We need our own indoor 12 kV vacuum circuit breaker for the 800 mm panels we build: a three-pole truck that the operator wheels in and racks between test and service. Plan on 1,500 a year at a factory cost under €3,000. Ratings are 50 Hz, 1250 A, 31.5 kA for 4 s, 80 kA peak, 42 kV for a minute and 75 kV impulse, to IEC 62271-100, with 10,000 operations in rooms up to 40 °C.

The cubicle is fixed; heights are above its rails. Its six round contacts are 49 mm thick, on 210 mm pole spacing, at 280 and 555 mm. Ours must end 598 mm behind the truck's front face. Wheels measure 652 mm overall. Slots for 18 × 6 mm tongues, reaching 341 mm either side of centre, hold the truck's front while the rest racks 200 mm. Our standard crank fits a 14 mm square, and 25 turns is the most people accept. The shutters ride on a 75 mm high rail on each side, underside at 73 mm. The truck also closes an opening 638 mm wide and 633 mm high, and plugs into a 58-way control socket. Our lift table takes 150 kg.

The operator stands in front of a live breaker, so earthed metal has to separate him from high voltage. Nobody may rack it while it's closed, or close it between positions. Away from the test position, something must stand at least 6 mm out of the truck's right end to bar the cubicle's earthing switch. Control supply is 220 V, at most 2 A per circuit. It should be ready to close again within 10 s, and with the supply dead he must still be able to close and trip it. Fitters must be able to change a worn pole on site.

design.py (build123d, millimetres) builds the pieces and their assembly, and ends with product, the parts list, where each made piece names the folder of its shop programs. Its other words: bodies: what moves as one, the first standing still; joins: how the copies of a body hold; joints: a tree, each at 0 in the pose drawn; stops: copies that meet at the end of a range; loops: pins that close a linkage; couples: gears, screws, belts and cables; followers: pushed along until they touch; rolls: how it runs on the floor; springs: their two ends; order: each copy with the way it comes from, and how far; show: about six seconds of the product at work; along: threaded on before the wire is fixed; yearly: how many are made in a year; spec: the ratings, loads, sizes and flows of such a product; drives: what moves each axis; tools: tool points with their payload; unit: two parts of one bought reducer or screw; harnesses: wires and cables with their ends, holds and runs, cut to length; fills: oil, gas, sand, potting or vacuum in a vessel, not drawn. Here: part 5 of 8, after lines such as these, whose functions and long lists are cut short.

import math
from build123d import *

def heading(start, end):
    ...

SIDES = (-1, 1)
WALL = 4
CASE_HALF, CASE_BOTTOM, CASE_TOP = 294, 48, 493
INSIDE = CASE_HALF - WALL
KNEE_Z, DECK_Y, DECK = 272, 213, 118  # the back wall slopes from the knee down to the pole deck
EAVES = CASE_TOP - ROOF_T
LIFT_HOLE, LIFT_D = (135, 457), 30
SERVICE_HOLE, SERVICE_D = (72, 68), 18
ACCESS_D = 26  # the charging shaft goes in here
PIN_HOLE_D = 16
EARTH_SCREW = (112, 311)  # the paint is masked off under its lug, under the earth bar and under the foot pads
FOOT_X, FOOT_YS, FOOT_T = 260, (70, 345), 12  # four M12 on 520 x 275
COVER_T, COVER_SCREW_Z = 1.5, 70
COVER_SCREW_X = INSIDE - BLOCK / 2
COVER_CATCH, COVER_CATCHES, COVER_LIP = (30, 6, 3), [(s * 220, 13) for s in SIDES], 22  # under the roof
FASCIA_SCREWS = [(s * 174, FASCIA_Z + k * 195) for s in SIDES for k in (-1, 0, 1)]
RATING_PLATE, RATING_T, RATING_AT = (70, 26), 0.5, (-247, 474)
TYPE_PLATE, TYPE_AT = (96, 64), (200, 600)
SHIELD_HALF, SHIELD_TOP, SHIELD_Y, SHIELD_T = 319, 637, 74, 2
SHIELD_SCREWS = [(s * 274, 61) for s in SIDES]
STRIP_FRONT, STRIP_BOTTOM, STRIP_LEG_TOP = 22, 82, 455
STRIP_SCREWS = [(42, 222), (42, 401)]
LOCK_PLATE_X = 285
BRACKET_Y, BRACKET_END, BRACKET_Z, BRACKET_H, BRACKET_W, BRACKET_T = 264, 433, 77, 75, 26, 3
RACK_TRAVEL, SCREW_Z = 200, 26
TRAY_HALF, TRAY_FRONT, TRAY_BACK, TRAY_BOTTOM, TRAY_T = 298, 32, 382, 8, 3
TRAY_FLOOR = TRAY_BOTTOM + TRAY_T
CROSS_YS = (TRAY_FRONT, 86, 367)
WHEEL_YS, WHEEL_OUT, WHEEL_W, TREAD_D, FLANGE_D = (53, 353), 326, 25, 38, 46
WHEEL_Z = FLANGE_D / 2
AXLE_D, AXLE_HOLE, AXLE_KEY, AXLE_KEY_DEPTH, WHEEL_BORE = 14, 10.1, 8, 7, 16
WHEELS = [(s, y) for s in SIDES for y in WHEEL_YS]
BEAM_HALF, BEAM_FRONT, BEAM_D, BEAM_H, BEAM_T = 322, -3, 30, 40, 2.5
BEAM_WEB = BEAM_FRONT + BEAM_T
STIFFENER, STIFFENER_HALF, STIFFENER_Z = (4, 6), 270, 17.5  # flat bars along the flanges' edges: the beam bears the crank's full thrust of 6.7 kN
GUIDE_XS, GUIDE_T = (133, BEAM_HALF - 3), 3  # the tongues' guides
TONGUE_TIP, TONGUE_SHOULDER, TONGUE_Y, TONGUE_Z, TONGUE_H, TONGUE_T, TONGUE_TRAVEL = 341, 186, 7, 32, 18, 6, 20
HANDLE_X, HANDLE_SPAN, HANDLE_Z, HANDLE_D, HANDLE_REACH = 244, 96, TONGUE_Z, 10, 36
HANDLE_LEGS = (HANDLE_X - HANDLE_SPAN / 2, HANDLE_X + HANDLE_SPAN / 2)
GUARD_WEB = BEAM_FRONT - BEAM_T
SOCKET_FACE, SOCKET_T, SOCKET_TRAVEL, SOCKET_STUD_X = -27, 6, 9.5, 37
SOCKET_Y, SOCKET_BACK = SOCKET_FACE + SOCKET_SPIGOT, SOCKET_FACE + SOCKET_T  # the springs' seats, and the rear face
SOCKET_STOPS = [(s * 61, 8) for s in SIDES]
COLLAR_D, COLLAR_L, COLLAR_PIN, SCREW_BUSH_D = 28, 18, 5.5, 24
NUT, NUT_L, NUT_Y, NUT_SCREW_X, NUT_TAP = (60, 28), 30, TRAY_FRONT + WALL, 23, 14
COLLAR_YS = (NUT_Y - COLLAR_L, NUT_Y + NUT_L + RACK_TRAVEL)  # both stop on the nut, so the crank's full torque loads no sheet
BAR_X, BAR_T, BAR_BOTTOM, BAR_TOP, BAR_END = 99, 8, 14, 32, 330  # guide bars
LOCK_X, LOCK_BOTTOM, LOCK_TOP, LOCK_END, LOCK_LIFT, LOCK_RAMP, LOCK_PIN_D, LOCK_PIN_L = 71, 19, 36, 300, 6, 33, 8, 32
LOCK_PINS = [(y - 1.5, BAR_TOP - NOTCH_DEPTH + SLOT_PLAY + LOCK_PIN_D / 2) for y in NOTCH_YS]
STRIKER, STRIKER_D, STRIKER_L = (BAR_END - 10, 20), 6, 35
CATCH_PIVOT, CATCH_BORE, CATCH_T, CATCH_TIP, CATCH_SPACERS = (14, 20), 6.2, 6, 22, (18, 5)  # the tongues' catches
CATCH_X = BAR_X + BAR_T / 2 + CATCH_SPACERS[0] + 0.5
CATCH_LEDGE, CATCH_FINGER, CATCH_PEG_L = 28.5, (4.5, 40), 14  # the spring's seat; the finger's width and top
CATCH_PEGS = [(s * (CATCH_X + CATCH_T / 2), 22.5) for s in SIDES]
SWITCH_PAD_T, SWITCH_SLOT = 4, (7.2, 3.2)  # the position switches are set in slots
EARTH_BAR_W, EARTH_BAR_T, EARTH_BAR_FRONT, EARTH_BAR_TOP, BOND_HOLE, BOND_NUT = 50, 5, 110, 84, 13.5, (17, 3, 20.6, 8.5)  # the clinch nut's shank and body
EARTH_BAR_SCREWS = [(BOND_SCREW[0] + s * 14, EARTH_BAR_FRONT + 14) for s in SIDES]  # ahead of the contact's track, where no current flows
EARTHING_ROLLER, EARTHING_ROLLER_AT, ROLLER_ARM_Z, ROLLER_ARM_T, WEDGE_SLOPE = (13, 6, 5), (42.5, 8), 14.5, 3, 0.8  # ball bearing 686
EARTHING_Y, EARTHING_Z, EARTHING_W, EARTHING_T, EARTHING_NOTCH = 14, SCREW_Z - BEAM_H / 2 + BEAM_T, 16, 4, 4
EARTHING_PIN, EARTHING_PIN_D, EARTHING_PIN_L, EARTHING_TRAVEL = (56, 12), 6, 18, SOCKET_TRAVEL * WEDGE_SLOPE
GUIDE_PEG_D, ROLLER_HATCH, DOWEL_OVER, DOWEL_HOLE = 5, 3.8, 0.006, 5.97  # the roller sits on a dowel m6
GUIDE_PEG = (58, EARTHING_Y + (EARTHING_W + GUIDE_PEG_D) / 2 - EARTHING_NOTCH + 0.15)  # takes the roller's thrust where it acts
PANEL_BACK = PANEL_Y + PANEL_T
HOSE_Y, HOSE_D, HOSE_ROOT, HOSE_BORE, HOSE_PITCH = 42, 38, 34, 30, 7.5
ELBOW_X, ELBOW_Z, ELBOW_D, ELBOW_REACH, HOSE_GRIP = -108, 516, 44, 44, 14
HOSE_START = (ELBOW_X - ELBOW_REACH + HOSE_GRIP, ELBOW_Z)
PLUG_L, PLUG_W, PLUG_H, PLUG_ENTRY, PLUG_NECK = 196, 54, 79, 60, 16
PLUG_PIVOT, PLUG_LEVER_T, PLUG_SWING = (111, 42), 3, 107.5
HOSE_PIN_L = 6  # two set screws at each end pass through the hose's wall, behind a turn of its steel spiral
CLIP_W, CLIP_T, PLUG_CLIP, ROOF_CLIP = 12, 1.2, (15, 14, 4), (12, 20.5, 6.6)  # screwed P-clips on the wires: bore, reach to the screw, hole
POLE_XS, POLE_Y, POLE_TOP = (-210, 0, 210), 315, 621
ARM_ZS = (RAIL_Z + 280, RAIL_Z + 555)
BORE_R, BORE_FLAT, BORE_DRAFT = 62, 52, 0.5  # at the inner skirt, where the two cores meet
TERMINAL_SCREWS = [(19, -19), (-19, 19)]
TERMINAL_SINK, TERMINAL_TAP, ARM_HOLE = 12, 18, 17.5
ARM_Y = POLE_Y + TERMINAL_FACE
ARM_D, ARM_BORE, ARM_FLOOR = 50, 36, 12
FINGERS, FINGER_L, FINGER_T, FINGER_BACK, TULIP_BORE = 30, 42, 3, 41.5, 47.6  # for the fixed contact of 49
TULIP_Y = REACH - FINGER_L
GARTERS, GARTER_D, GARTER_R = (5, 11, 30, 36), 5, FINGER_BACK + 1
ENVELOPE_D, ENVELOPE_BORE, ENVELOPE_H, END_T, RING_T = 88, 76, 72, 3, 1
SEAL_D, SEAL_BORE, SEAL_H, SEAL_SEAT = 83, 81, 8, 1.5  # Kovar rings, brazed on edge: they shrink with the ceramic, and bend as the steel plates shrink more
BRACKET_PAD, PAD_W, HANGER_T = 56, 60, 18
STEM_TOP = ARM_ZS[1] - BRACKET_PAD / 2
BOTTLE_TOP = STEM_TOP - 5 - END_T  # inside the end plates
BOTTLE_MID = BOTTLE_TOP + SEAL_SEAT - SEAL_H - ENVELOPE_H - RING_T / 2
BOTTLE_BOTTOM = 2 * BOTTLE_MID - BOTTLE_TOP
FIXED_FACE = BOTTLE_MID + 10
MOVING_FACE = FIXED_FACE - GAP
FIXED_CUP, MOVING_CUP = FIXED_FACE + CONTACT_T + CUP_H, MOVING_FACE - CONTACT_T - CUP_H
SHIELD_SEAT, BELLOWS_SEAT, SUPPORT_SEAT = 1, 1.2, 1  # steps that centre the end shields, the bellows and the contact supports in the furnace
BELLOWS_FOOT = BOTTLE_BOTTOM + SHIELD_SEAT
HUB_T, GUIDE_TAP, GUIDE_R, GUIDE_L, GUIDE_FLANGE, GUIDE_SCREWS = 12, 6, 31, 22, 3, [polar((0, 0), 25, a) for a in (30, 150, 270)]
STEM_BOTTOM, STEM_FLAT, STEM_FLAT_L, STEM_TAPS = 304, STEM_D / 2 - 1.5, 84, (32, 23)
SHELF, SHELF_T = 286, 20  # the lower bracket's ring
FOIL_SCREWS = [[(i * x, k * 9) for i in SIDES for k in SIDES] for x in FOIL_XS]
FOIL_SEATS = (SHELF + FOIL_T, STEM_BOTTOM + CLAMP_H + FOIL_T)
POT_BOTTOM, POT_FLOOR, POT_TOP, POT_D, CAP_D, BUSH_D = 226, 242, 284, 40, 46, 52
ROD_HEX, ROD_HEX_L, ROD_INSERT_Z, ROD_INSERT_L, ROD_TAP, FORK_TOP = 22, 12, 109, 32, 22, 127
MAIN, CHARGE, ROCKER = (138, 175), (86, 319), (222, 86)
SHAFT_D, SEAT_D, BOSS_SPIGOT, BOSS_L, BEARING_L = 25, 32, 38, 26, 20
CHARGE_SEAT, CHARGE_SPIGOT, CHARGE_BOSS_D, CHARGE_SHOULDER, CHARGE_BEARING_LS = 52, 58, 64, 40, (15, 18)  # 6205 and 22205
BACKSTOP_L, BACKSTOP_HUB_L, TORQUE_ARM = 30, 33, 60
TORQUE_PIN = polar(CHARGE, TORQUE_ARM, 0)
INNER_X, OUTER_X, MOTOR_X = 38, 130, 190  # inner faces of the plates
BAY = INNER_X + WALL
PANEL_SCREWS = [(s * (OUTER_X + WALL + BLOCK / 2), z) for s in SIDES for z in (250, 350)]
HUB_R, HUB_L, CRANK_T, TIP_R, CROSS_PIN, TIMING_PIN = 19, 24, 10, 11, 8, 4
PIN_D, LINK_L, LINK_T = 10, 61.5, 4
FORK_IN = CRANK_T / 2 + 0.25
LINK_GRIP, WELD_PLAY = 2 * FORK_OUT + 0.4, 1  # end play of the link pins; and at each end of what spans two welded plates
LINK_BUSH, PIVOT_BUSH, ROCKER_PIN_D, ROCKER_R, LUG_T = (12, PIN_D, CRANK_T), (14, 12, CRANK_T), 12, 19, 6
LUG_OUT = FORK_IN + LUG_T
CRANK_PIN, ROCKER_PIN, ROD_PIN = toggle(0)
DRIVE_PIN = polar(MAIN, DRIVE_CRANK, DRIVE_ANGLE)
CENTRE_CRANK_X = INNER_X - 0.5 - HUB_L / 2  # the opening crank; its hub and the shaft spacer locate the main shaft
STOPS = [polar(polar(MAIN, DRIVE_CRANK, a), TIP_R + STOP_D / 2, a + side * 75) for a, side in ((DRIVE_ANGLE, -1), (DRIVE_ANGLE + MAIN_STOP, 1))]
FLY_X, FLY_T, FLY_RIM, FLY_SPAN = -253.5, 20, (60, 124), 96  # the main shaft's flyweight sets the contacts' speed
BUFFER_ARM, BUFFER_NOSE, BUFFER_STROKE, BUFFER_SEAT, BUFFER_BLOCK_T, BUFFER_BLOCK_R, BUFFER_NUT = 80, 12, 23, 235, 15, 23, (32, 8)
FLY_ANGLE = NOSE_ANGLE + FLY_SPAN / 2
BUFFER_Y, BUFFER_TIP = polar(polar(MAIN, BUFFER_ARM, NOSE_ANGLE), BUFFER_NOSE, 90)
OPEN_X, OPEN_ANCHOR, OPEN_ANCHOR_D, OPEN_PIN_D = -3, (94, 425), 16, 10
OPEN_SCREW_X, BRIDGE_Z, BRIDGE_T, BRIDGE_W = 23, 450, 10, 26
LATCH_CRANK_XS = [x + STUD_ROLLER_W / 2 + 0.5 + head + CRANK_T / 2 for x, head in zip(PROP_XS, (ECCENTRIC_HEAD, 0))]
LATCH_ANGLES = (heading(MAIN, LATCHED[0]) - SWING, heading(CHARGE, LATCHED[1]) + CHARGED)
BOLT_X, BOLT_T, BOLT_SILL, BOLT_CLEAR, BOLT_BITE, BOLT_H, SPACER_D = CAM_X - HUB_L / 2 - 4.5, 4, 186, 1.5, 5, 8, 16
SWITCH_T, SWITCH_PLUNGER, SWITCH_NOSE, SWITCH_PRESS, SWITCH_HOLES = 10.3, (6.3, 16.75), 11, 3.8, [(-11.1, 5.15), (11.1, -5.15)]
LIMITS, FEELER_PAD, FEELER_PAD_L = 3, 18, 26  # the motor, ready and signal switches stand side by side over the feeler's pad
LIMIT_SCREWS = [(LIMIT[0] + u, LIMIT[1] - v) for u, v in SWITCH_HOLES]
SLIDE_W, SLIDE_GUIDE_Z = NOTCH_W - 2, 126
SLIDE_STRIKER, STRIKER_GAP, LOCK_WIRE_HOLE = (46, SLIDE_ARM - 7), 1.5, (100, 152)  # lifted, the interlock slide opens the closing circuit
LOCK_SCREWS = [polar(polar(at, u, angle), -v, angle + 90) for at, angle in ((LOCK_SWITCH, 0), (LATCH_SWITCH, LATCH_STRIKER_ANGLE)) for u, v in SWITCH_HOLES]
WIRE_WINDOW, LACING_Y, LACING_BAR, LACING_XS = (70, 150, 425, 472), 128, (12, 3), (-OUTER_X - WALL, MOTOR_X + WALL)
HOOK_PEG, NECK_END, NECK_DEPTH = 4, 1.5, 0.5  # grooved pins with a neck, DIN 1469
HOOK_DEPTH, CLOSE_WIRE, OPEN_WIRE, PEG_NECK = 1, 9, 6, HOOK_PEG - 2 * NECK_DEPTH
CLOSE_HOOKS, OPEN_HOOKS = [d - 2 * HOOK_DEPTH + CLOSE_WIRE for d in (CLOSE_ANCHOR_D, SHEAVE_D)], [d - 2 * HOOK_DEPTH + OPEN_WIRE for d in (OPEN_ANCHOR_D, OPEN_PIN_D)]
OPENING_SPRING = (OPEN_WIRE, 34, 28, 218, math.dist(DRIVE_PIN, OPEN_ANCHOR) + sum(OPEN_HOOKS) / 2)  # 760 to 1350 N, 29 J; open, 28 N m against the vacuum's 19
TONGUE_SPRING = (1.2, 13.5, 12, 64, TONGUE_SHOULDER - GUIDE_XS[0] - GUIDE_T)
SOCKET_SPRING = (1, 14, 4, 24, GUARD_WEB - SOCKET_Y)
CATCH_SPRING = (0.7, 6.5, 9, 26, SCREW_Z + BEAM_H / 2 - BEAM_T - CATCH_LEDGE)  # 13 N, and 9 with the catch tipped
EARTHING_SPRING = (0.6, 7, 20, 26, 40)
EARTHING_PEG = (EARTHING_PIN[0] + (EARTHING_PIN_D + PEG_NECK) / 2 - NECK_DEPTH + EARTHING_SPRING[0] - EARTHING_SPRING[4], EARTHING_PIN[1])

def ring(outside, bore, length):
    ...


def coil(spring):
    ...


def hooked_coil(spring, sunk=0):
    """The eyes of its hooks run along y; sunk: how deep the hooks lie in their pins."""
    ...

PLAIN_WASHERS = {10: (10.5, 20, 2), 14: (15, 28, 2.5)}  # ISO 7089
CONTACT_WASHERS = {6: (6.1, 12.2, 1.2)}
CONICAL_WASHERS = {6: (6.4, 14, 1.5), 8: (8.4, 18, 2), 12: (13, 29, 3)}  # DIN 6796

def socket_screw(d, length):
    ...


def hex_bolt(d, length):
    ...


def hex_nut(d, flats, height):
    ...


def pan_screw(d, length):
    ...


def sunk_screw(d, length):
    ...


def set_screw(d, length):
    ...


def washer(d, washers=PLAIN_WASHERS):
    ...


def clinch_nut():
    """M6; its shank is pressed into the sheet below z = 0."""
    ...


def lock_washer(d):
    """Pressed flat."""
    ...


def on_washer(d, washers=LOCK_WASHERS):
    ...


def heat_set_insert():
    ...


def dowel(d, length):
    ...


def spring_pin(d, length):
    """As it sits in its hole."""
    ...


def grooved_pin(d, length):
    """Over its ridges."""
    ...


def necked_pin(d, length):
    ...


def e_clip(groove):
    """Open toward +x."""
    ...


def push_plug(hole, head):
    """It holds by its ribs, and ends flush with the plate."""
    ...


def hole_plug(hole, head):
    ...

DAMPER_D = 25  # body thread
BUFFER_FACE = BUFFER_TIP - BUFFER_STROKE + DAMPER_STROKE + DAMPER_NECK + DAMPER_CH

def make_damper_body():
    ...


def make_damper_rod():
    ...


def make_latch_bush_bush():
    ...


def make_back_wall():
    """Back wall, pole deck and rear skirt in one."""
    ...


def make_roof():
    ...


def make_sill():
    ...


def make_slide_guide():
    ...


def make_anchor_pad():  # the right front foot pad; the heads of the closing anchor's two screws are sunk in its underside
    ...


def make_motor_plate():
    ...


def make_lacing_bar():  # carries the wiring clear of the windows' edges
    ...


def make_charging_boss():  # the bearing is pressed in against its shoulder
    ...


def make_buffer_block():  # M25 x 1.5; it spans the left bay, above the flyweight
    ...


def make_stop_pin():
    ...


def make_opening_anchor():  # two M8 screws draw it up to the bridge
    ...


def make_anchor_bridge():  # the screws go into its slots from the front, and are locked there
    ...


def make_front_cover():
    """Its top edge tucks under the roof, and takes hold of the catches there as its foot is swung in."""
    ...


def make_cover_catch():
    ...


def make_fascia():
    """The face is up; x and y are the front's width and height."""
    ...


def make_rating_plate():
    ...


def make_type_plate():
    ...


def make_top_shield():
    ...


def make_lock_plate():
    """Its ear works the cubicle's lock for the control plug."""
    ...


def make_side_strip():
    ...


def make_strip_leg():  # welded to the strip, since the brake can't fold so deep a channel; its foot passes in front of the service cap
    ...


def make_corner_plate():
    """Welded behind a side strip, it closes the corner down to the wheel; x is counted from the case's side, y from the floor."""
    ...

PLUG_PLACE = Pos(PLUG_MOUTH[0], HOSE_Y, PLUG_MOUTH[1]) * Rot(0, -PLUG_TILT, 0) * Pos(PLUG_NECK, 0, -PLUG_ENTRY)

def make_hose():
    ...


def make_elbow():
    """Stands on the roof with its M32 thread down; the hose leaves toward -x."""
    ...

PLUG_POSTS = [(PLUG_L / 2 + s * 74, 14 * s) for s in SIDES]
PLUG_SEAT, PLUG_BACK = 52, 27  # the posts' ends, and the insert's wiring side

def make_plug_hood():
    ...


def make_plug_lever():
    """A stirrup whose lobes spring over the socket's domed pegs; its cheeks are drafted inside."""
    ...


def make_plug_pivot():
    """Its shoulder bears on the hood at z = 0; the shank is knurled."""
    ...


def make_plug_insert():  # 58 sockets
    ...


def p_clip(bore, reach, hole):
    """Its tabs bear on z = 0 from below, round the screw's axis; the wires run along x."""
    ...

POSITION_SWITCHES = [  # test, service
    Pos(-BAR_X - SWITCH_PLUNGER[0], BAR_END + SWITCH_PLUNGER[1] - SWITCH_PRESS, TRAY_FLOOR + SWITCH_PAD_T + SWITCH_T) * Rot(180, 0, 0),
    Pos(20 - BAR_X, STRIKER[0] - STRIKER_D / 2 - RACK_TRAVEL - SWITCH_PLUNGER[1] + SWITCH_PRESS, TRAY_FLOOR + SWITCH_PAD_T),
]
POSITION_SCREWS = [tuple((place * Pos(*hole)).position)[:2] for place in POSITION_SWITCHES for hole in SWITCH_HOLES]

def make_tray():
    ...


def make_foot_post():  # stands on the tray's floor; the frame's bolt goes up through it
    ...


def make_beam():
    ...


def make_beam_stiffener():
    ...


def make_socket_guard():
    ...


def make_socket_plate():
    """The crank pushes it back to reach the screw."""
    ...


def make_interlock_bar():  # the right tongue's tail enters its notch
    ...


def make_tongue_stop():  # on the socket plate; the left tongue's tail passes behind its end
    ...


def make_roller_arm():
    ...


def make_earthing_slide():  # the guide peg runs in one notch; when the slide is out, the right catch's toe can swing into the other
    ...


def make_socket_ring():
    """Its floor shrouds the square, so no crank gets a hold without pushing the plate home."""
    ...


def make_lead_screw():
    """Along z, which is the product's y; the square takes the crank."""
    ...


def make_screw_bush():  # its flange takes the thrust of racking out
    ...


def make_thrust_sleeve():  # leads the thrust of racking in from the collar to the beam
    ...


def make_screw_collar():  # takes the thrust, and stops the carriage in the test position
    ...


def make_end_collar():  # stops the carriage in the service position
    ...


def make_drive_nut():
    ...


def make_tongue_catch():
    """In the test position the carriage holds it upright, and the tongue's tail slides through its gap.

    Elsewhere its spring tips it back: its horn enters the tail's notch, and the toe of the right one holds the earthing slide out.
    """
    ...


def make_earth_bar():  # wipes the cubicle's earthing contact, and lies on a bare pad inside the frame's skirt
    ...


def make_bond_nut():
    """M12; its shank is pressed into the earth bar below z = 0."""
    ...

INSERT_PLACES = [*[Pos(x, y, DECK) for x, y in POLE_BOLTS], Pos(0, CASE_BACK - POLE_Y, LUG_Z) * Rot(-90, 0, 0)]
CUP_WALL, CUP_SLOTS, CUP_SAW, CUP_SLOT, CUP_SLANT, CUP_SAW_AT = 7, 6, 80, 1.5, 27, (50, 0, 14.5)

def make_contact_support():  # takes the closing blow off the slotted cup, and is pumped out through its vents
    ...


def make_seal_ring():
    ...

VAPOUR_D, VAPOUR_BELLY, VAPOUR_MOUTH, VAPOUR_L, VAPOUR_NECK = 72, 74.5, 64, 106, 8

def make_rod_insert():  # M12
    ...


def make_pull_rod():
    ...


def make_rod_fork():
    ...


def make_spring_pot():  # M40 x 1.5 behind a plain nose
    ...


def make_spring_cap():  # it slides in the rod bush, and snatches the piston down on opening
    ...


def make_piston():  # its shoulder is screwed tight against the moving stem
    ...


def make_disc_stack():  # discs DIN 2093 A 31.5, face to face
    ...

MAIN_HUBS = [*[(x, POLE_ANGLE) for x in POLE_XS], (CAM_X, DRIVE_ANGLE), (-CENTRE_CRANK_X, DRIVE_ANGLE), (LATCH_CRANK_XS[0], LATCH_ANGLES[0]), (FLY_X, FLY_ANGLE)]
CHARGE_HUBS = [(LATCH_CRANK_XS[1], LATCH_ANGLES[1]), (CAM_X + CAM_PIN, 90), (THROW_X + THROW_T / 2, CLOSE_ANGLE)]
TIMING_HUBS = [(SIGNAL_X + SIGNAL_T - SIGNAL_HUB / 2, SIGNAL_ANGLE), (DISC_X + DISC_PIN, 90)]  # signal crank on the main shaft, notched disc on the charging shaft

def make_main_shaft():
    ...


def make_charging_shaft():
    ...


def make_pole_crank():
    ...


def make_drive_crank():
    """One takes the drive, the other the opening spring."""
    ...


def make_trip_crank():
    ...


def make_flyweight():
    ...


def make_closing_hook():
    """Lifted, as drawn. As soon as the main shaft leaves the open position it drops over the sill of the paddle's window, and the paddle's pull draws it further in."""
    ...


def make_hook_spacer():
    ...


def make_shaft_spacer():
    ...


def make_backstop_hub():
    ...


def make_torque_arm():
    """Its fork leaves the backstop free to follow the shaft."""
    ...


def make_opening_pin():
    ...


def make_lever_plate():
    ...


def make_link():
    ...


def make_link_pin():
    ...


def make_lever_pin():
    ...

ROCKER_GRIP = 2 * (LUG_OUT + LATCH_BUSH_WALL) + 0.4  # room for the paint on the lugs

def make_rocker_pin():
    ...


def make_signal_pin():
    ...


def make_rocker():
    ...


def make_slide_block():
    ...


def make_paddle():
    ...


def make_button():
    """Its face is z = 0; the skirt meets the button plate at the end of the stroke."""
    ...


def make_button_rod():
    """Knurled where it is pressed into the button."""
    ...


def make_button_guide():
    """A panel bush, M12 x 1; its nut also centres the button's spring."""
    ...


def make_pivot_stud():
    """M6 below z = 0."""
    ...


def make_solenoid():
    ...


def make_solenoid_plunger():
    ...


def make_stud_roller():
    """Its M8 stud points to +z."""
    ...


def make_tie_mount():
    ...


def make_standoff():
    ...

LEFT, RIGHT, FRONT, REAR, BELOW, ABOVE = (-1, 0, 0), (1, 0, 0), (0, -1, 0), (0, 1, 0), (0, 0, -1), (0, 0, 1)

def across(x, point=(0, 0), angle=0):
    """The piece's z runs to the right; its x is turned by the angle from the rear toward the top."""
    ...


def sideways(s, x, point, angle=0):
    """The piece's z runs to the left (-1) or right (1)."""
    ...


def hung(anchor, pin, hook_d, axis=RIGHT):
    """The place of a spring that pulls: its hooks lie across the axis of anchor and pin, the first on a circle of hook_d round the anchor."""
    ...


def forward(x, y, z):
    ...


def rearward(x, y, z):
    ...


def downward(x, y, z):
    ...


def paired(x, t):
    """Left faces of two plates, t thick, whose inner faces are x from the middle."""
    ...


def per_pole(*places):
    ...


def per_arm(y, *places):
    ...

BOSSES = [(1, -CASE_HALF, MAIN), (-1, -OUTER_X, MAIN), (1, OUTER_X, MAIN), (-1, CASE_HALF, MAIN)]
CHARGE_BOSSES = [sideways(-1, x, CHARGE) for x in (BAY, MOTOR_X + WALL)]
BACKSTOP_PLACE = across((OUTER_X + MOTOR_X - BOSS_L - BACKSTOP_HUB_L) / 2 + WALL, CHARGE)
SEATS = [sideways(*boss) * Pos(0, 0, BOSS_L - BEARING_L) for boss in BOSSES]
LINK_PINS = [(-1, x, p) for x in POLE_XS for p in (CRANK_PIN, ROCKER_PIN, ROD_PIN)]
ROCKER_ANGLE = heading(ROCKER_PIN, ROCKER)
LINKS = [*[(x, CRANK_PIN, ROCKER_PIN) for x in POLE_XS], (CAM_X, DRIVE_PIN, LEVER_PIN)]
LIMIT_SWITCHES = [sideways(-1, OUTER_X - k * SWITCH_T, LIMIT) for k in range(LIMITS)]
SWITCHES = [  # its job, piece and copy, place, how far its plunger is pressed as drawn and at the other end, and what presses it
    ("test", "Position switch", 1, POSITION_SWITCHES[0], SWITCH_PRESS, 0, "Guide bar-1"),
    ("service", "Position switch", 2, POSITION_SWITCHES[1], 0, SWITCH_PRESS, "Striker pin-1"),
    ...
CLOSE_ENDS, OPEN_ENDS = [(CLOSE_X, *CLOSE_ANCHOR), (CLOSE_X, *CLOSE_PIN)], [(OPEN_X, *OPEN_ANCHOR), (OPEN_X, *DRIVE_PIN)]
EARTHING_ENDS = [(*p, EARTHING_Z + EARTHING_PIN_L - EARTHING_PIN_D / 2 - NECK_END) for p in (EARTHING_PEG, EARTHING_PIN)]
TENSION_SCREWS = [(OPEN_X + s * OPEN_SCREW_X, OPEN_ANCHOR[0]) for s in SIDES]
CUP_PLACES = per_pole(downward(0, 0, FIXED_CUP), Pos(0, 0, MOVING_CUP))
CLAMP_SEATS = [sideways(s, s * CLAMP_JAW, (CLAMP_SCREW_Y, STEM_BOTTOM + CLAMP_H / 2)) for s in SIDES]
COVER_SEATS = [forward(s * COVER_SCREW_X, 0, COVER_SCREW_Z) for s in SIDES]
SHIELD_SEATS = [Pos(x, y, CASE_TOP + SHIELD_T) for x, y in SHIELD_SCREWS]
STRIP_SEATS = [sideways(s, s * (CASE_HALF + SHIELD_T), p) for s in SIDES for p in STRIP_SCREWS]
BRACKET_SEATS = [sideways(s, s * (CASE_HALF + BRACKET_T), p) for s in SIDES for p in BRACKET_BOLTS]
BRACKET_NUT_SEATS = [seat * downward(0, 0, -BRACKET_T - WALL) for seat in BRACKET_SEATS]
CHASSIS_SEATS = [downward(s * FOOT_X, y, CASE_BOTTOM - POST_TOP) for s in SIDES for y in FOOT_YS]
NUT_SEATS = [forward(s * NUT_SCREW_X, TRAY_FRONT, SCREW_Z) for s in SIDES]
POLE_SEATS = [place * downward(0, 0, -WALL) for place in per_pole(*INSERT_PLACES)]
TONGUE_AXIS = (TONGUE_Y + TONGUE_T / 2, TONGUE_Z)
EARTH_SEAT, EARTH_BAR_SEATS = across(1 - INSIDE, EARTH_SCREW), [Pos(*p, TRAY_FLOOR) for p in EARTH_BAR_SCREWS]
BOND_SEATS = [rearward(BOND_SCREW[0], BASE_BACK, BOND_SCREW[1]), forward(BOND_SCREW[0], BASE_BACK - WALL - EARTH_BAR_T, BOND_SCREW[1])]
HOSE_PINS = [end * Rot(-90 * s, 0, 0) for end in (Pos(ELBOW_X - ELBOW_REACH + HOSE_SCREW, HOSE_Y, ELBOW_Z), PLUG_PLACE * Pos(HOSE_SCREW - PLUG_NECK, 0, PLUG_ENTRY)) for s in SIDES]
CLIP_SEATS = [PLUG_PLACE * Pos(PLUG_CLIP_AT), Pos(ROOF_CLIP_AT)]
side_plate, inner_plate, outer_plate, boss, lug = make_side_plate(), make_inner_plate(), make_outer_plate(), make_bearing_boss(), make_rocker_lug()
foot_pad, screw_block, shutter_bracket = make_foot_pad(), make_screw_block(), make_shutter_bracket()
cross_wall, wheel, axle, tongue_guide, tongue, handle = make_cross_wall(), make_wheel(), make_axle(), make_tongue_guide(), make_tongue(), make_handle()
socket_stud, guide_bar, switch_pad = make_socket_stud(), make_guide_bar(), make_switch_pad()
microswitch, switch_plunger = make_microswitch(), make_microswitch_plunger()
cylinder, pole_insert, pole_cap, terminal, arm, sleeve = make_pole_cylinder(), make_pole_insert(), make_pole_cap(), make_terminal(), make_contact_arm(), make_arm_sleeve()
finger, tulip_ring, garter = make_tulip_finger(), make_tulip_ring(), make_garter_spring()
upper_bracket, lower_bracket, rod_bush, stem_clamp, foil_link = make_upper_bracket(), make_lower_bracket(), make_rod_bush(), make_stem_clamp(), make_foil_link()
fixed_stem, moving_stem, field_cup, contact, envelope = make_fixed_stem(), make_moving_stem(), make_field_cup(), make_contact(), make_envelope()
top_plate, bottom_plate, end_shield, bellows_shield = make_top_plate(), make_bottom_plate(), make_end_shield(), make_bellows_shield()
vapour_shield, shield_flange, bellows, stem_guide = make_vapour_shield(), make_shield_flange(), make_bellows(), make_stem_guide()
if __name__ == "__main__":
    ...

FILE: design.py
    pull_rod, rod_fork, spring_pot, spring_cap, piston, disc_stack = make_pull_rod(), make_rod_fork(), make_spring_pot(), make_spring_cap(), make_piston(), make_disc_stack()
    pole_crank, drive_crank, link, rocker = make_pole_crank(), make_drive_crank(), make_link(), make_rocker()
    link_pin, lever_pin, signal_pin, lever_plate, pivot_stud = make_link_pin(), make_lever_pin(), make_signal_pin(), make_lever_plate(), make_pivot_stud()
    paddle, stud_roller, solenoid, plunger = make_paddle(), make_stud_roller(), make_solenoid(), make_solenoid_plunger()
    button, button_rod, button_guide, standoff, tie_mount = make_button(), make_button_rod(), make_button_guide(), make_standoff(), make_tie_mount()
    drawn_cup, contact_washer, washer_10, nut_6, nut_10 = ring(SEAT_D, SHAFT_D, BEARING_L), washer(6, CONTACT_WASHERS), washer(10), hex_nut(6, 10, 5.2), hex_nut(10, 16, 8.4)
    pole_bolt, foil_screw, conical_washer, terminal_screw, clip_8 = hex_bolt(10, 20), hex_bolt(6, 20), washer(6, CONICAL_WASHERS), socket_screw(8, 55), e_clip(8)
    nut_8, thin_nut_8 = hex_nut(8, 13, 6.8), hex_nut(8, 13, 4)

    assembly = Compound(children=[
        Pos() * make_back_wall(),  # Back wall-1
        *[across(x) * side_plate for x in paired(INSIDE, WALL)],  # Side plate
        Pos(0, 0, EAVES) * make_roof(),  # Roof-1
        Pos(0, 0, CASE_BOTTOM) * make_sill(),  # Sill-1
        *[across(x) * inner_plate for x in paired(INNER_X, WALL)],  # Inner plate
        *[across(x) * outer_plate for x in paired(OUTER_X, WALL)],  # Outer plate
        across(MOTOR_X) * make_motor_plate(),  # Motor plate-1

        *[sideways(*place) * boss for place in BOSSES],  # Bearing boss
        *[place * make_charging_boss() for place in CHARGE_BOSSES],  # Charging boss
        *[across(x + u, ROCKER) * lug for x in POLE_XS for u in paired(FORK_IN, LUG_T)],  # Rocker lug
        *[Pos(s * FOOT_X, y, CASE_BOTTOM) * Rot(0, 0, 90 - 90 * s) * foot_pad for s in SIDES for y in FOOT_YS[s > 0:]],  # Foot pad
        Pos(FOOT_X, FOOT_YS[0], CASE_BOTTOM) * make_anchor_pad(),  # Anchor pad-1
        *[rearward(s * COVER_SCREW_X, COVER_T, COVER_SCREW_Z) * screw_block for s in SIDES],  # Screw block
        *[rearward(x, PANEL_BACK, z) * screw_block for x, z in PANEL_SCREWS],  # Screw block
        CLIP_SEATS[1] * screw_block,  # Screw block-7
        Pos(FLY_X, BUFFER_Y, BUFFER_SEAT) * make_buffer_block(),  # Buffer block-1
        Pos(0, 0, SLIDE_GUIDE_Z) * make_slide_guide(),  # Slide guide-1
        *[downward(*p, EAVES) * make_cover_catch() for p in COVER_CATCHES],  # Cover catch
        Pos(0, OPEN_ANCHOR[0], BRIDGE_Z) * make_anchor_bridge(),  # Anchor bridge-1
        across(LACING_XS[0], (LACING_Y, WIRE_WINDOW[3] - LACING_BAR[1] / 2)) * make_lacing_bar(),  # Lacing bar-1
        *[across(-BAY, p) * make_stop_pin() for p in STOPS],  # Stop pin
        across(OUTER_X, TORQUE_PIN) * make_stop_pin(),  # Stop pin-3
        *[sideways(-s, s * INSIDE, p) * clinch_nut() for s in SIDES for p in STRIP_SCREWS],  # Clinch nut
        *[downward(*p, EAVES) * clinch_nut() for p in SHIELD_SCREWS],  # Clinch nut
        Pos() * make_front_cover(),  # Front cover-1
        forward(0, 0, 0) * make_fascia(),  # Fascia-1
        *[rearward(x, COVER_T, z) * pan_screw(3.5, 9.5) for x, z in FASCIA_SCREWS],  # Fascia screw
        forward(RATING_AT[0], 0, RATING_AT[1]) * make_rating_plate(),  # Rating plate-1
        *[seat * contact_washer for seat in COVER_SEATS],  # Cover washer
        *[seat * on_washer(6, CONTACT_WASHERS) * pan_screw(6, 12) for seat in COVER_SEATS],  # Cover screw
        Pos(0, 0, CASE_TOP) * make_top_shield(),  # Top shield-1
        Pos(LOCK_PLATE_X, 0, CASE_TOP) * make_lock_plate(),  # Lock plate-1
        forward(TYPE_AT[0], SHIELD_Y, TYPE_AT[1]) * make_type_plate(),  # Type plate-1
        *[seat * contact_washer for seat in SHIELD_SEATS],  # Shield washer
        *[seat * on_washer(6, CONTACT_WASHERS) * socket_screw(6, 12) for seat in SHIELD_SEATS],  # Shield screw
        *[Pos(s * CASE_HALF, 0, (SHIELD_TOP + STRIP_BOTTOM) / 2) * Rot(0, 90 - 90 * s, 0) * make_side_strip() for s in SIDES],  # Side strip
        *[across(x) * make_strip_leg() for x in paired(CASE_HALF, SHIELD_T)],  # Strip leg
        *[Pos(s * CASE_HALF, SHIELD_Y + SHIELD_T / 2, 0) * Rot(0, 0, 90 - 90 * s) * forward(0, SHIELD_T / 2, 0) * make_corner_plate() for s in SIDES],  # Corner plate
        *[seat * contact_washer for seat in STRIP_SEATS],  # Strip washer
        *[seat * on_washer(6, CONTACT_WASHERS) * hex_bolt(6, 12) for seat in STRIP_SEATS],  # Strip screw
        sideways(-1, -CASE_HALF, EARTH_SCREW) * contact_washer,  # Earth contact washer-1
        sideways(-1, -CASE_HALF, EARTH_SCREW) * on_washer(6, CONTACT_WASHERS) * hex_bolt(6, 16),  # Earth screw-1
        EARTH_SEAT * conical_washer,  # Earth washer-1
        EARTH_SEAT * on_washer(6, CONICAL_WASHERS) * nut_6,  # Earth nut-1
        *[sideways(s, s * CASE_HALF, MAIN) * push_plug(SEAT_D, 46) for s in SIDES],  # Shaft cap
        *[sideways(s, s * CASE_HALF, LIFT_HOLE) * hole_plug(LIFT_D, 35) for s in SIDES],  # Lifting cap
        *[sideways(s, s * CASE_HALF, SERVICE_HOLE) * hole_plug(SERVICE_D, 27) for s in SIDES],  # Service cap
        *[sideways(-s, s * INSIDE, CHARGE) * push_plug(ACCESS_D, 30) for s in SIDES],  # Access cap
        *[sideways(s, s * CASE_HALF, ROCKER) * hole_plug(PIN_HOLE_D, 20) for s in SIDES],  # Pin cap
        *[Pos(s * CASE_HALF, BRACKET_Y, BRACKET_Z + BRACKET_H / 2) * Rot(0, 90 - 90 * s, 0) * shutter_bracket for s in SIDES],  # Shutter bracket
        *[seat * washer_10 for seat in BRACKET_SEATS],  # Bracket washer
        *[seat * on_washer(10, PLAIN_WASHERS) * socket_screw(10, 25) for seat in BRACKET_SEATS],  # Bracket bolt
        *[seat * lock_washer(10) for seat in BRACKET_NUT_SEATS],  # Bracket lock washer
        *[seat * on_washer(10) * nut_10 for seat in BRACKET_NUT_SEATS],  # Bracket nut
        Pos(ELBOW_X, HOSE_Y, CASE_TOP) * make_elbow(),  # Elbow-1
        downward(ELBOW_X, HOSE_Y, EAVES) * hex_nut(32, 36, 5),  # Elbow nut-1
        Pos(HOSE_START[0], HOSE_Y, HOSE_START[1]) * make_hose(),  # Hose-1
        PLUG_PLACE * make_plug_hood(),  # Plug hood-1
        *[place * downward(0, 0, HOSE_ROOT / 2) * heat_set_insert() for place in HOSE_PINS[2:]],  # Hose insert
        *[place * Pos(0, 0, HOSE_BORE / 2 + HOSE_PIN_L) * set_screw(3, HOSE_PIN_L) for place in HOSE_PINS],  # Hose screw
        CLIP_SEATS[0] * p_clip(*PLUG_CLIP),  # Plug clip-1
        CLIP_SEATS[0] * downward(0, 0, -2 * CLIP_T) * pan_screw(3.5, 13),  # Plug clip screw-1
        CLIP_SEATS[1] * p_clip(*ROOF_CLIP),  # Roof clip-1
        CLIP_SEATS[1] * downward(0, 0, -2 * CLIP_T) * socket_screw(6, 12),  # Roof clip screw-1
        PLUG_PLACE * make_plug_lever(),  # Plug lever-1
        *[PLUG_PLACE * place(PLUG_PIVOT[0], s * PLUG_W / 2, PLUG_PIVOT[1]) * make_plug_pivot() for s, place in zip(SIDES, (forward, rearward))],  # Plug pivot
        PLUG_PLACE * make_plug_insert(),  # Plug insert-1
        *[PLUG_PLACE * downward(x, y, PLUG_SEAT - 2) * pan_screw(3.5, 9.5) for x, y in PLUG_POSTS],  # Plug screw
        Pos() * make_tray(),  # Tray-1
        *[forward(0, y + WALL, 0) * cross_wall for y in CROSS_YS],  # Cross wall
        *[Pos(s * FOOT_X, y, TRAY_FLOOR) * make_foot_post() for s in SIDES for y in FOOT_YS],  # Foot post
        *[seat * lock_washer(12) for seat in CHASSIS_SEATS],  # Chassis lock washer
        *[seat * on_washer(12) * socket_screw(12, 30) for seat in CHASSIS_SEATS],  # Chassis bolt
        *[sideways(s, s * (WHEEL_OUT - WHEEL_W), (y, WHEEL_Z)) * wheel for s, y in WHEELS],  # Wheel
        *[sideways(s, s * (WHEEL_OUT - WHEEL_W + 1), (y, WHEEL_Z)) * ring(WHEEL_BORE, AXLE_D, 15) for s, y in WHEELS],  # Wheel bush
        *[sideways(s, s * TRAY_HALF, (y, WHEEL_Z)) * axle for s, y in WHEELS],  # Axle
        *[sideways(s, s * TRAY_HALF, (y, WHEEL_Z)) * washer(AXLE_D) for s, y in WHEELS],  # Wheel washer
        *[sideways(-s, s * (TRAY_HALF - TRAY_T), (y, WHEEL_Z)) * hex_nut(10, 17, 8) for s, y in WHEELS],  # Axle nut
        rearward(0, NUT_Y, SCREW_Z) * make_drive_nut(),  # Drive nut-1
        *[seat * lock_washer(6) for seat in NUT_SEATS],  # Nut lock washer
        *[seat * on_washer(6) * socket_screw(6, 16) for seat in NUT_SEATS],  # Nut screw
        Pos() * make_earth_bar(),  # Earth bar-1
        BOND_SEATS[0] * washer(12, CONICAL_WASHERS),  # Bond washer-1
        BOND_SEATS[0] * on_washer(12, CONICAL_WASHERS) * hex_bolt(12, 25),  # Bond screw-1
        BOND_SEATS[1] * make_bond_nut(),  # Bond nut-1
        *[seat * conical_washer for seat in EARTH_BAR_SEATS],  # Earth bar washer
        *[downward(*p, TRAY_BOTTOM - EARTH_BAR_T) * sunk_screw(6, 16) for p in EARTH_BAR_SCREWS],  # Earth bar screw
        *[seat * on_washer(6, CONICAL_WASHERS) * nut_6 for seat in EARTH_BAR_SEATS],  # Earth bar nut
        *[place * Pos(0, 0, z) * switch_pad for place, z in zip(POSITION_SWITCHES, (SWITCH_T, -SWITCH_PAD_T))],  # Switch pad
        *[place * microswitch for _, _, _, place, *_ in SWITCHES[:-LIMITS]],  # Position switch
        *[place * Pos(0, -pressed, 0) * switch_plunger for _, _, _, place, pressed, *_ in SWITCHES[:-LIMITS]],  # Position switch plunger
        *[place * microswitch for place in LIMIT_SWITCHES],  # Microswitch
        *[place * Pos(0, -SWITCH_PRESS, 0) * switch_plunger for place in LIMIT_SWITCHES],  # Microswitch plunger
        *[Pos(x, y, TRAY_FLOOR + SWITCH_PAD_T + SWITCH_T) * pan_screw(3, 20) for x, y in POSITION_SCREWS],  # Position switch screw
        *[downward(*p, TRAY_BOTTOM) * hex_nut(3, 5.5, 2.4) for p in POSITION_SCREWS],  # Position switch nut
        *[sideways(-1, OUTER_X - LIMITS * SWITCH_T, p) * pan_screw(3, 35) for p in LIMIT_SCREWS],  # Limit switch screw
        *[sideways(-1, OUTER_X - SWITCH_T, p) * pan_screw(3, 16) for p in LOCK_SCREWS],  # Interlock switch screw
        Pos(0, 0, SCREW_Z) * make_beam(),  # Beam-1
        *[across(-STIFFENER_HALF, (BEAM_FRONT + BEAM_D + STIFFENER[0] / 2, SCREW_Z + s * STIFFENER_Z)) * make_beam_stiffener() for s in SIDES],  # Beam stiffener
        *[across(x) * tongue_guide for inner in GUIDE_XS for x in paired(inner, GUIDE_T)],  # Tongue guide
        *[across(s * BAR_X - BAR_T / 2) * guide_bar for s in SIDES],  # Guide bar
        across(-BAR_X - BAR_T / 2, STRIKER) * grooved_pin(STRIKER_D, STRIKER_L),  # Striker pin-1
        across(OUTER_X - 1.5 - STRIKER_L, SLIDE_STRIKER) * grooved_pin(STRIKER_D, STRIKER_L),  # Striker pin-2
        *[sideways(-s, s * (GUIDE_XS[0] - 0.5), CATCH_PIVOT) * grooved_pin(6, 40) for s in SIDES],  # Catch pin
        *[sideways(s, s * (BAR_X + BAR_T / 2), CATCH_PIVOT) * ring(10, CATCH_BORE, CATCH_SPACERS[0]) for s in SIDES],  # Long catch spacer
        *[sideways(-s, s * GUIDE_XS[0], CATCH_PIVOT) * ring(10, CATCH_BORE, CATCH_SPACERS[1]) for s in SIDES],  # Short catch spacer
        *[across(x, CATCH_PIVOT) * make_tongue_catch() for x in paired(CATCH_X, CATCH_T)],  # Tongue catch
        *[downward(*p, SCREW_Z + BEAM_H / 2) * grooved_pin(HOOK_PEG, CATCH_PEG_L) for p in CATCH_PEGS],  # Catch peg
        *[Pos(*p, CATCH_LEDGE) * coil(CATCH_SPRING) for p in CATCH_PEGS],  # Catch spring
        Pos(0, BEAM_FRONT, SCREW_Z) * make_socket_guard(),  # Socket guard-1
        *[forward(s * SOCKET_STUD_X, GUARD_WEB, SCREW_Z) * socket_stud for s in SIDES],  # Socket stud
        *[forward(s * SOCKET_STUD_X, GUARD_WEB, SCREW_Z) * coil(SOCKET_SPRING) for s in SIDES],  # Socket spring
        forward(0, SOCKET_BACK, SCREW_Z) * make_socket_plate(),  # Socket plate-1
        across(LOCK_X - BAR_T / 2) * make_interlock_bar(),  # Interlock bar-1
        across(-LOCK_X - BAR_T / 2) * make_tongue_stop(),  # Tongue stop-1
        *[across(LOCK_X - BAR_T / 2, p) * grooved_pin(LOCK_PIN_D, LOCK_PIN_L) for p in LOCK_PINS],  # Interlock pin
        forward(0, SOCKET_Y, SCREW_Z) * make_socket_ring(),  # Socket ring-1
        *[forward(x, SOCKET_FACE, SCREW_Z + z) * socket_screw(6, 12) for x, z in SOCKET_STOPS],  # Socket stop screw
        *[forward(s * SOCKET_STUD_X, SOCKET_FACE, SCREW_Z) * ring(24, 8.4, 2) for s in SIDES],  # Socket washer
        *[forward(s * SOCKET_STUD_X, SOCKET_FACE - 2, SCREW_Z) * hex_nut(8, 13, 6.8) for s in SIDES],  # Socket nut
        Pos(0, 0, ROLLER_ARM_Z) * make_roller_arm(),  # Roller arm-1
        downward(*EARTHING_ROLLER_AT, ROLLER_ARM_Z - 0.5) * ring(*EARTHING_ROLLER),  # Earthing roller-1
        downward(*EARTHING_ROLLER_AT, ROLLER_ARM_Z + ROLLER_ARM_T) * dowel(EARTHING_ROLLER[1] + DOWEL_OVER, 8),  # Roller pin-1
        Pos(0, 0, EARTHING_Z) * make_earthing_slide(),  # Earthing slide-1
        Pos(*EARTHING_PIN, EARTHING_Z) * necked_pin(EARTHING_PIN_D, EARTHING_PIN_L),  # Earthing pin-1
        Pos(*GUIDE_PEG, SCREW_Z - BEAM_H / 2) * grooved_pin(GUIDE_PEG_D, 8),  # Guide peg-1
        Pos(*EARTHING_PEG, SCREW_Z - BEAM_H / 2) * necked_pin(HOOK_PEG, 20),  # Earthing peg-1
        hung(*EARTHING_ENDS, PEG_NECK + EARTHING_SPRING[0], ABOVE) * hooked_coil(EARTHING_SPRING, NECK_DEPTH),  # Earthing spring-1
        rearward(0, GUARD_WEB, SCREW_Z) * make_screw_bush(),  # Screw bush-1
        rearward(0, BEAM_WEB, SCREW_Z) * make_thrust_sleeve(),  # Thrust sleeve-1
        rearward(0, 0, SCREW_Z) * make_lead_screw(),  # Lead screw-1
        rearward(0, COLLAR_YS[0], SCREW_Z) * make_screw_collar(),  # Screw collar-1
        rearward(0, COLLAR_YS[1], SCREW_Z) * make_end_collar(),  # End collar-1
        *[Pos(0, y + COLLAR_PIN, SCREW_Z - COLLAR_D / 2 + 1) * spring_pin(5, 26) for y in COLLAR_YS],  # Collar pin
        *[Pos(0, *TONGUE_AXIS) * Rot(0, 0, 90 - 90 * s) * forward(0, TONGUE_T / 2, 0) * tongue for s in SIDES],  # Tongue
        *[sideways(s, s * (GUIDE_XS[0] + GUIDE_T), TONGUE_AXIS) * coil(TONGUE_SPRING) for s in SIDES],  # Tongue spring
        *[Pos(s * HANDLE_X, TONGUE_Y, HANDLE_Z) * handle for s in SIDES],  # Handle
        *[rearward(s * x, TONGUE_Y + TONGUE_T, HANDLE_Z) * socket_screw(6, 16) for s in SIDES for x in HANDLE_LEGS],  # Handle screw
        *[place * cylinder for place in per_pole()],  # Pole cylinder
        *[place * pole_insert for place in per_pole(*INSERT_PLACES)],  # Pole insert
        *[seat * lock_washer(10) for seat in POLE_SEATS],  # Pole lock washer
        *[seat * on_washer(10) * pole_bolt for seat in POLE_SEATS],  # Pole bolt
        *[place * pole_cap for place in per_pole()],  # Pole cap
        *[place * terminal for place in per_arm(POLE_Y + BORE_FLAT)],  # Terminal
        *[place * terminal_screw for place in per_arm(ARM_Y - TERMINAL_SINK, *[Pos(*p) for p in TERMINAL_SCREWS])],  # Terminal screw
        *[place * arm for place in per_arm(ARM_Y)],  # Contact arm
        *[place * sleeve for place in per_arm(ARM_Y)],  # Arm sleeve
        *[place * ring(32, 16.4, 3) for place in per_arm(ARM_Y + ARM_FLOOR)],  # Arm washer
        *[place * socket_screw(16, 90) for place in per_arm(ARM_Y + ARM_FLOOR + 3)],  # Arm bolt
        *[place * finger for place in per_arm(TULIP_Y, *[Rot(0, 0, k * 360 / FINGERS) * forward(0, FINGER_T / 2, 0) for k in range(FINGERS)])],  # Tulip finger
        *[place * tulip_ring for place in per_arm(TULIP_Y + FINGER_L / 2 - 1.5)],  # Tulip ring
        *[place * garter for place in per_arm(TULIP_Y, *[Pos(0, 0, y) for y in GARTERS])],  # Garter spring
        *[place * upper_bracket for place in per_pole(Pos(0, 0, ARM_ZS[1]))],  # Upper bracket
        *[place * lower_bracket for place in per_pole(Pos(0, 0, ARM_ZS[0]))],  # Lower bracket
        *[place * rod_bush for place in per_pole(Pos(0, 0, SHELF - SHELF_T))],  # Rod bush
        *[place * ring(29, 13, 3) for place in per_pole(Pos(0, 0, STEM_TOP + HANGER_T))],  # Stem washer
        *[place * socket_screw(12, 50) for place in per_pole(Pos(0, 0, STEM_TOP + HANGER_T + 3))],  # Stem bolt
        *[place * fixed_stem for place in per_pole()],  # Fixed stem
        *[place * moving_stem for place in per_pole()],  # Moving stem
        *[place * field_cup for place in CUP_PLACES],  # Field cup
        *[place * Pos(0, 0, CUP_WALL - SUPPORT_SEAT) * make_contact_support() for place in CUP_PLACES],  # Contact support
        *[place * contact for place in per_pole(Pos(0, 0, FIXED_FACE), downward(0, 0, MOVING_FACE))],  # Contact
        *[place * envelope for place in per_pole(Pos(0, 0, BOTTLE_MID + RING_T / 2), Pos(0, 0, BOTTLE_MID - RING_T / 2 - ENVELOPE_H))],  # Envelope
        *[place * make_seal_ring() for place in per_pole(downward(0, 0, BOTTLE_TOP + SEAL_SEAT), Pos(0, 0, BOTTLE_BOTTOM - SEAL_SEAT))],  # Seal ring
        *[place * top_plate for place in per_pole(Pos(0, 0, BOTTLE_TOP))],  # Top plate
        *[place * bottom_plate for place in per_pole(Pos(0, 0, BOTTLE_BOTTOM))],  # Bottom plate
        *[place * end_shield for place in per_pole(downward(0, 0, BOTTLE_TOP), Pos(0, 0, BOTTLE_BOTTOM))],  # End shield
        *[place * shield_flange for place in per_pole(Pos(0, 0, BOTTLE_MID - RING_T / 2))],  # Shield flange
        *[place * vapour_shield for place in per_pole(Pos(0, 0, BOTTLE_MID - VAPOUR_L / 2))],  # Vapour shield
        *[place * bellows_shield for place in per_pole(downward(0, 0, MOVING_CUP))],  # Bellows shield
        *[place * bellows for place in per_pole(Pos(0, 0, BELLOWS_FOOT))],  # Bellows
        *[place * stem_guide for place in per_pole(Pos(0, 0, BOTTLE_BOTTOM - HUB_T))],  # Stem guide
        *[place * pan_screw(4, 8) for place in per_pole(*[downward(*p, BOTTLE_BOTTOM - HUB_T - GUIDE_FLANGE) for p in GUIDE_SCREWS])],  # Guide screw
        *[place * stem_clamp for place in per_pole(Pos(0, 0, STEM_BOTTOM))],  # Stem clamp
        *[place * washer(8, CONICAL_WASHERS) for place in per_pole(*CLAMP_SEATS)],  # Clamp washer
        *[place * on_washer(8, CONICAL_WASHERS) * socket_screw(8, 40) for place in per_pole(CLAMP_SEATS[1])],  # Clamp screw
        *[place * on_washer(8, CONICAL_WASHERS) * nut_8 for place in per_pole(CLAMP_SEATS[0])],  # Clamp nut
        *[place * foil_link for place in per_pole(*[Pos(0, 0, SHELF) * Rot(0, 0, a) for a in (180, 0)])],  # Foil link
        *[place * conical_washer for points, z in zip(FOIL_SCREWS, FOIL_SEATS) for place in per_pole(*[Pos(*p, z) for p in points])],  # Foil washer
        *[place * foil_screw for place in per_pole(*[Pos(*p, FOIL_SEATS[0] + 1.5) for p in FOIL_SCREWS[0]])],  # Lower foil screw
        *[place * foil_screw for place in per_pole(*[Pos(*p, FOIL_SEATS[1] + 1.5) for p in FOIL_SCREWS[1]])],  # Upper foil screw
        *[place * pull_rod for place in per_pole()],  # Pull rod
        *[place * make_rod_insert() for place in per_pole()],  # Rod insert
        *[place * rod_fork for place in per_pole()],  # Rod fork
        *[place * spring_pot for place in per_pole()],  # Spring pot
        *[place * spring_cap for place in per_pole()],  # Spring cap
        *[place * piston for place in per_pole()],  # Piston
        *[place * hex_nut(12, 18, 6) for place in per_pole(downward(0, 0, ROD_INSERT_Z))],  # Wipe nut
        *[place * disc_stack for place in per_pole(Pos(0, 0, POT_FLOOR))],  # Contact spring

        *[place * drawn_cup for place in SEATS],  # Needle bearing
        CHARGE_BOSSES[0] * downward(0, 0, CHARGE_BEARING_LS[1]) * ring(CHARGE_SEAT, SHAFT_D, CHARGE_BEARING_LS[0]),  # Ball bearing-1
        CHARGE_BOSSES[1] * ring(CHARGE_SEAT, SHAFT_D, CHARGE_BEARING_LS[1]),  # Spherical roller bearing-1
        BACKSTOP_PLACE * make_backstop_hub(),  # Backstop hub-1
        BACKSTOP_PLACE * make_torque_arm(),  # Torque arm-1
        BACKSTOP_PLACE * Pos(0, 0, (BACKSTOP_HUB_L - BACKSTOP_L) / 2) * ring(SEAT_D, SHAFT_D, BACKSTOP_L),  # Backstop-1
        across(0, MAIN) * make_main_shaft(),  # Main shaft-1
        *[across(x, MAIN, a) * pole_crank for x, a in MAIN_HUBS[:3]],  # Pole crank
        *[across(x, MAIN, a) * drive_crank for x, a in MAIN_HUBS[3:5]],  # Drive crank
        across(LATCH_CRANK_XS[0], MAIN, LATCH_ANGLES[0]) * make_trip_crank(),  # Trip crank-1
        across(FLY_X, MAIN, FLY_ANGLE) * make_flyweight(),  # Flyweight-1
        across(BOLT_X) * make_closing_hook(),  # Closing hook-1
        across(BAY + WELD_PLAY, MAIN) * make_hook_spacer(),  # Hook spacer-1
        across(HUB_L / 2, MAIN) * make_shaft_spacer(),  # Shaft spacer-1
        *[across(x, at, a) * forward(0, 18, 0) * spring_pin(CROSS_PIN, 36) for at, hubs in ((MAIN, MAIN_HUBS), (CHARGE, CHARGE_HUBS)) for x, a in hubs],  # Cross pin
        *[across(x, at, a) * forward(0, 18, 0) * spring_pin(TIMING_PIN, 36) for at, (x, a) in zip((MAIN, CHARGE), TIMING_HUBS)],  # Timing pin
        across(-CENTRE_CRANK_X - CRANK_T / 2, DRIVE_PIN) * make_opening_pin(),  # Opening pin-1
        hung(*OPEN_ENDS, OPEN_HOOKS[0]) * hooked_coil(OPENING_SPRING, HOOK_DEPTH),  # Opening spring-1
        across(OPEN_X, OPEN_ANCHOR) * make_opening_anchor(),  # Opening anchor-1
        *[Pos(*p, BRIDGE_Z + BRIDGE_T) * hex_bolt(8, 80) for p in TENSION_SCREWS],  # Tension screw
        *[downward(*p, BRIDGE_Z) * thin_nut_8 for p in TENSION_SCREWS],  # Tension lock nut
        downward(FLY_X, BUFFER_Y, BUFFER_FACE) * make_damper_body(),  # Buffer-1
        downward(FLY_X, BUFFER_Y, BUFFER_FACE + BUFFER_STROKE) * make_damper_rod(),  # Buffer rod-1
        Pos(FLY_X, BUFFER_Y, BUFFER_SEAT + BUFFER_BLOCK_T) * hex_nut(DAMPER_D, *BUFFER_NUT),  # Buffer nut-1
        *[across(x + u, a, heading(a, b)) * link for x, a, b in LINKS for u in paired(FORK_IN, LINK_T)],  # Link
        *[across(x - CRANK_T / 2, ROCKER, ROCKER_ANGLE) * rocker for x in POLE_XS],  # Rocker
        *[across(x - CRANK_T / 2, CRANK_PIN) * ring(*LINK_BUSH) for x in POLE_XS],  # Crank bush
        *[across(x - CRANK_T / 2, ROCKER_PIN) * ring(*LINK_BUSH) for x in POLE_XS],  # Rocker bush
        *[across(x - CRANK_T / 2, ROCKER) * ring(*PIVOT_BUSH) for x in POLE_XS],  # Pivot bush
        *[sideways(s, x + s * LUG_OUT, ROCKER, 90) * make_latch_bush_bush() for x in POLE_XS for s in SIDES],  # Lug bush
        *[across(x - CRANK_T / 2, ROD_PIN, ROCKER_ANGLE) * make_slide_block() for x in POLE_XS],  # Slide block
        *[sideways(-1, x + ROCKER_GRIP / 2 + 0.1, ROCKER) * make_rocker_pin() for x in POLE_XS],  # Rocker pin
        *[sideways(-1, x - ROCKER_GRIP / 2 - 0.1, ROCKER, 90) * e_clip(9) for x in POLE_XS],  # Rocker clip
        *[sideways(s, x - s * (LINK_GRIP / 2 + 0.1), p) * link_pin for s, x, p in LINK_PINS],  # Link pin
        *[sideways(s, x + s * (LINK_GRIP / 2 + 0.1), p, 0 if p[1] > DECK else 90) * clip_8 for s, x, p in LINK_PINS],  # Link clip
        across(0, CHARGE) * make_charging_shaft(),  # Charging shaft-1
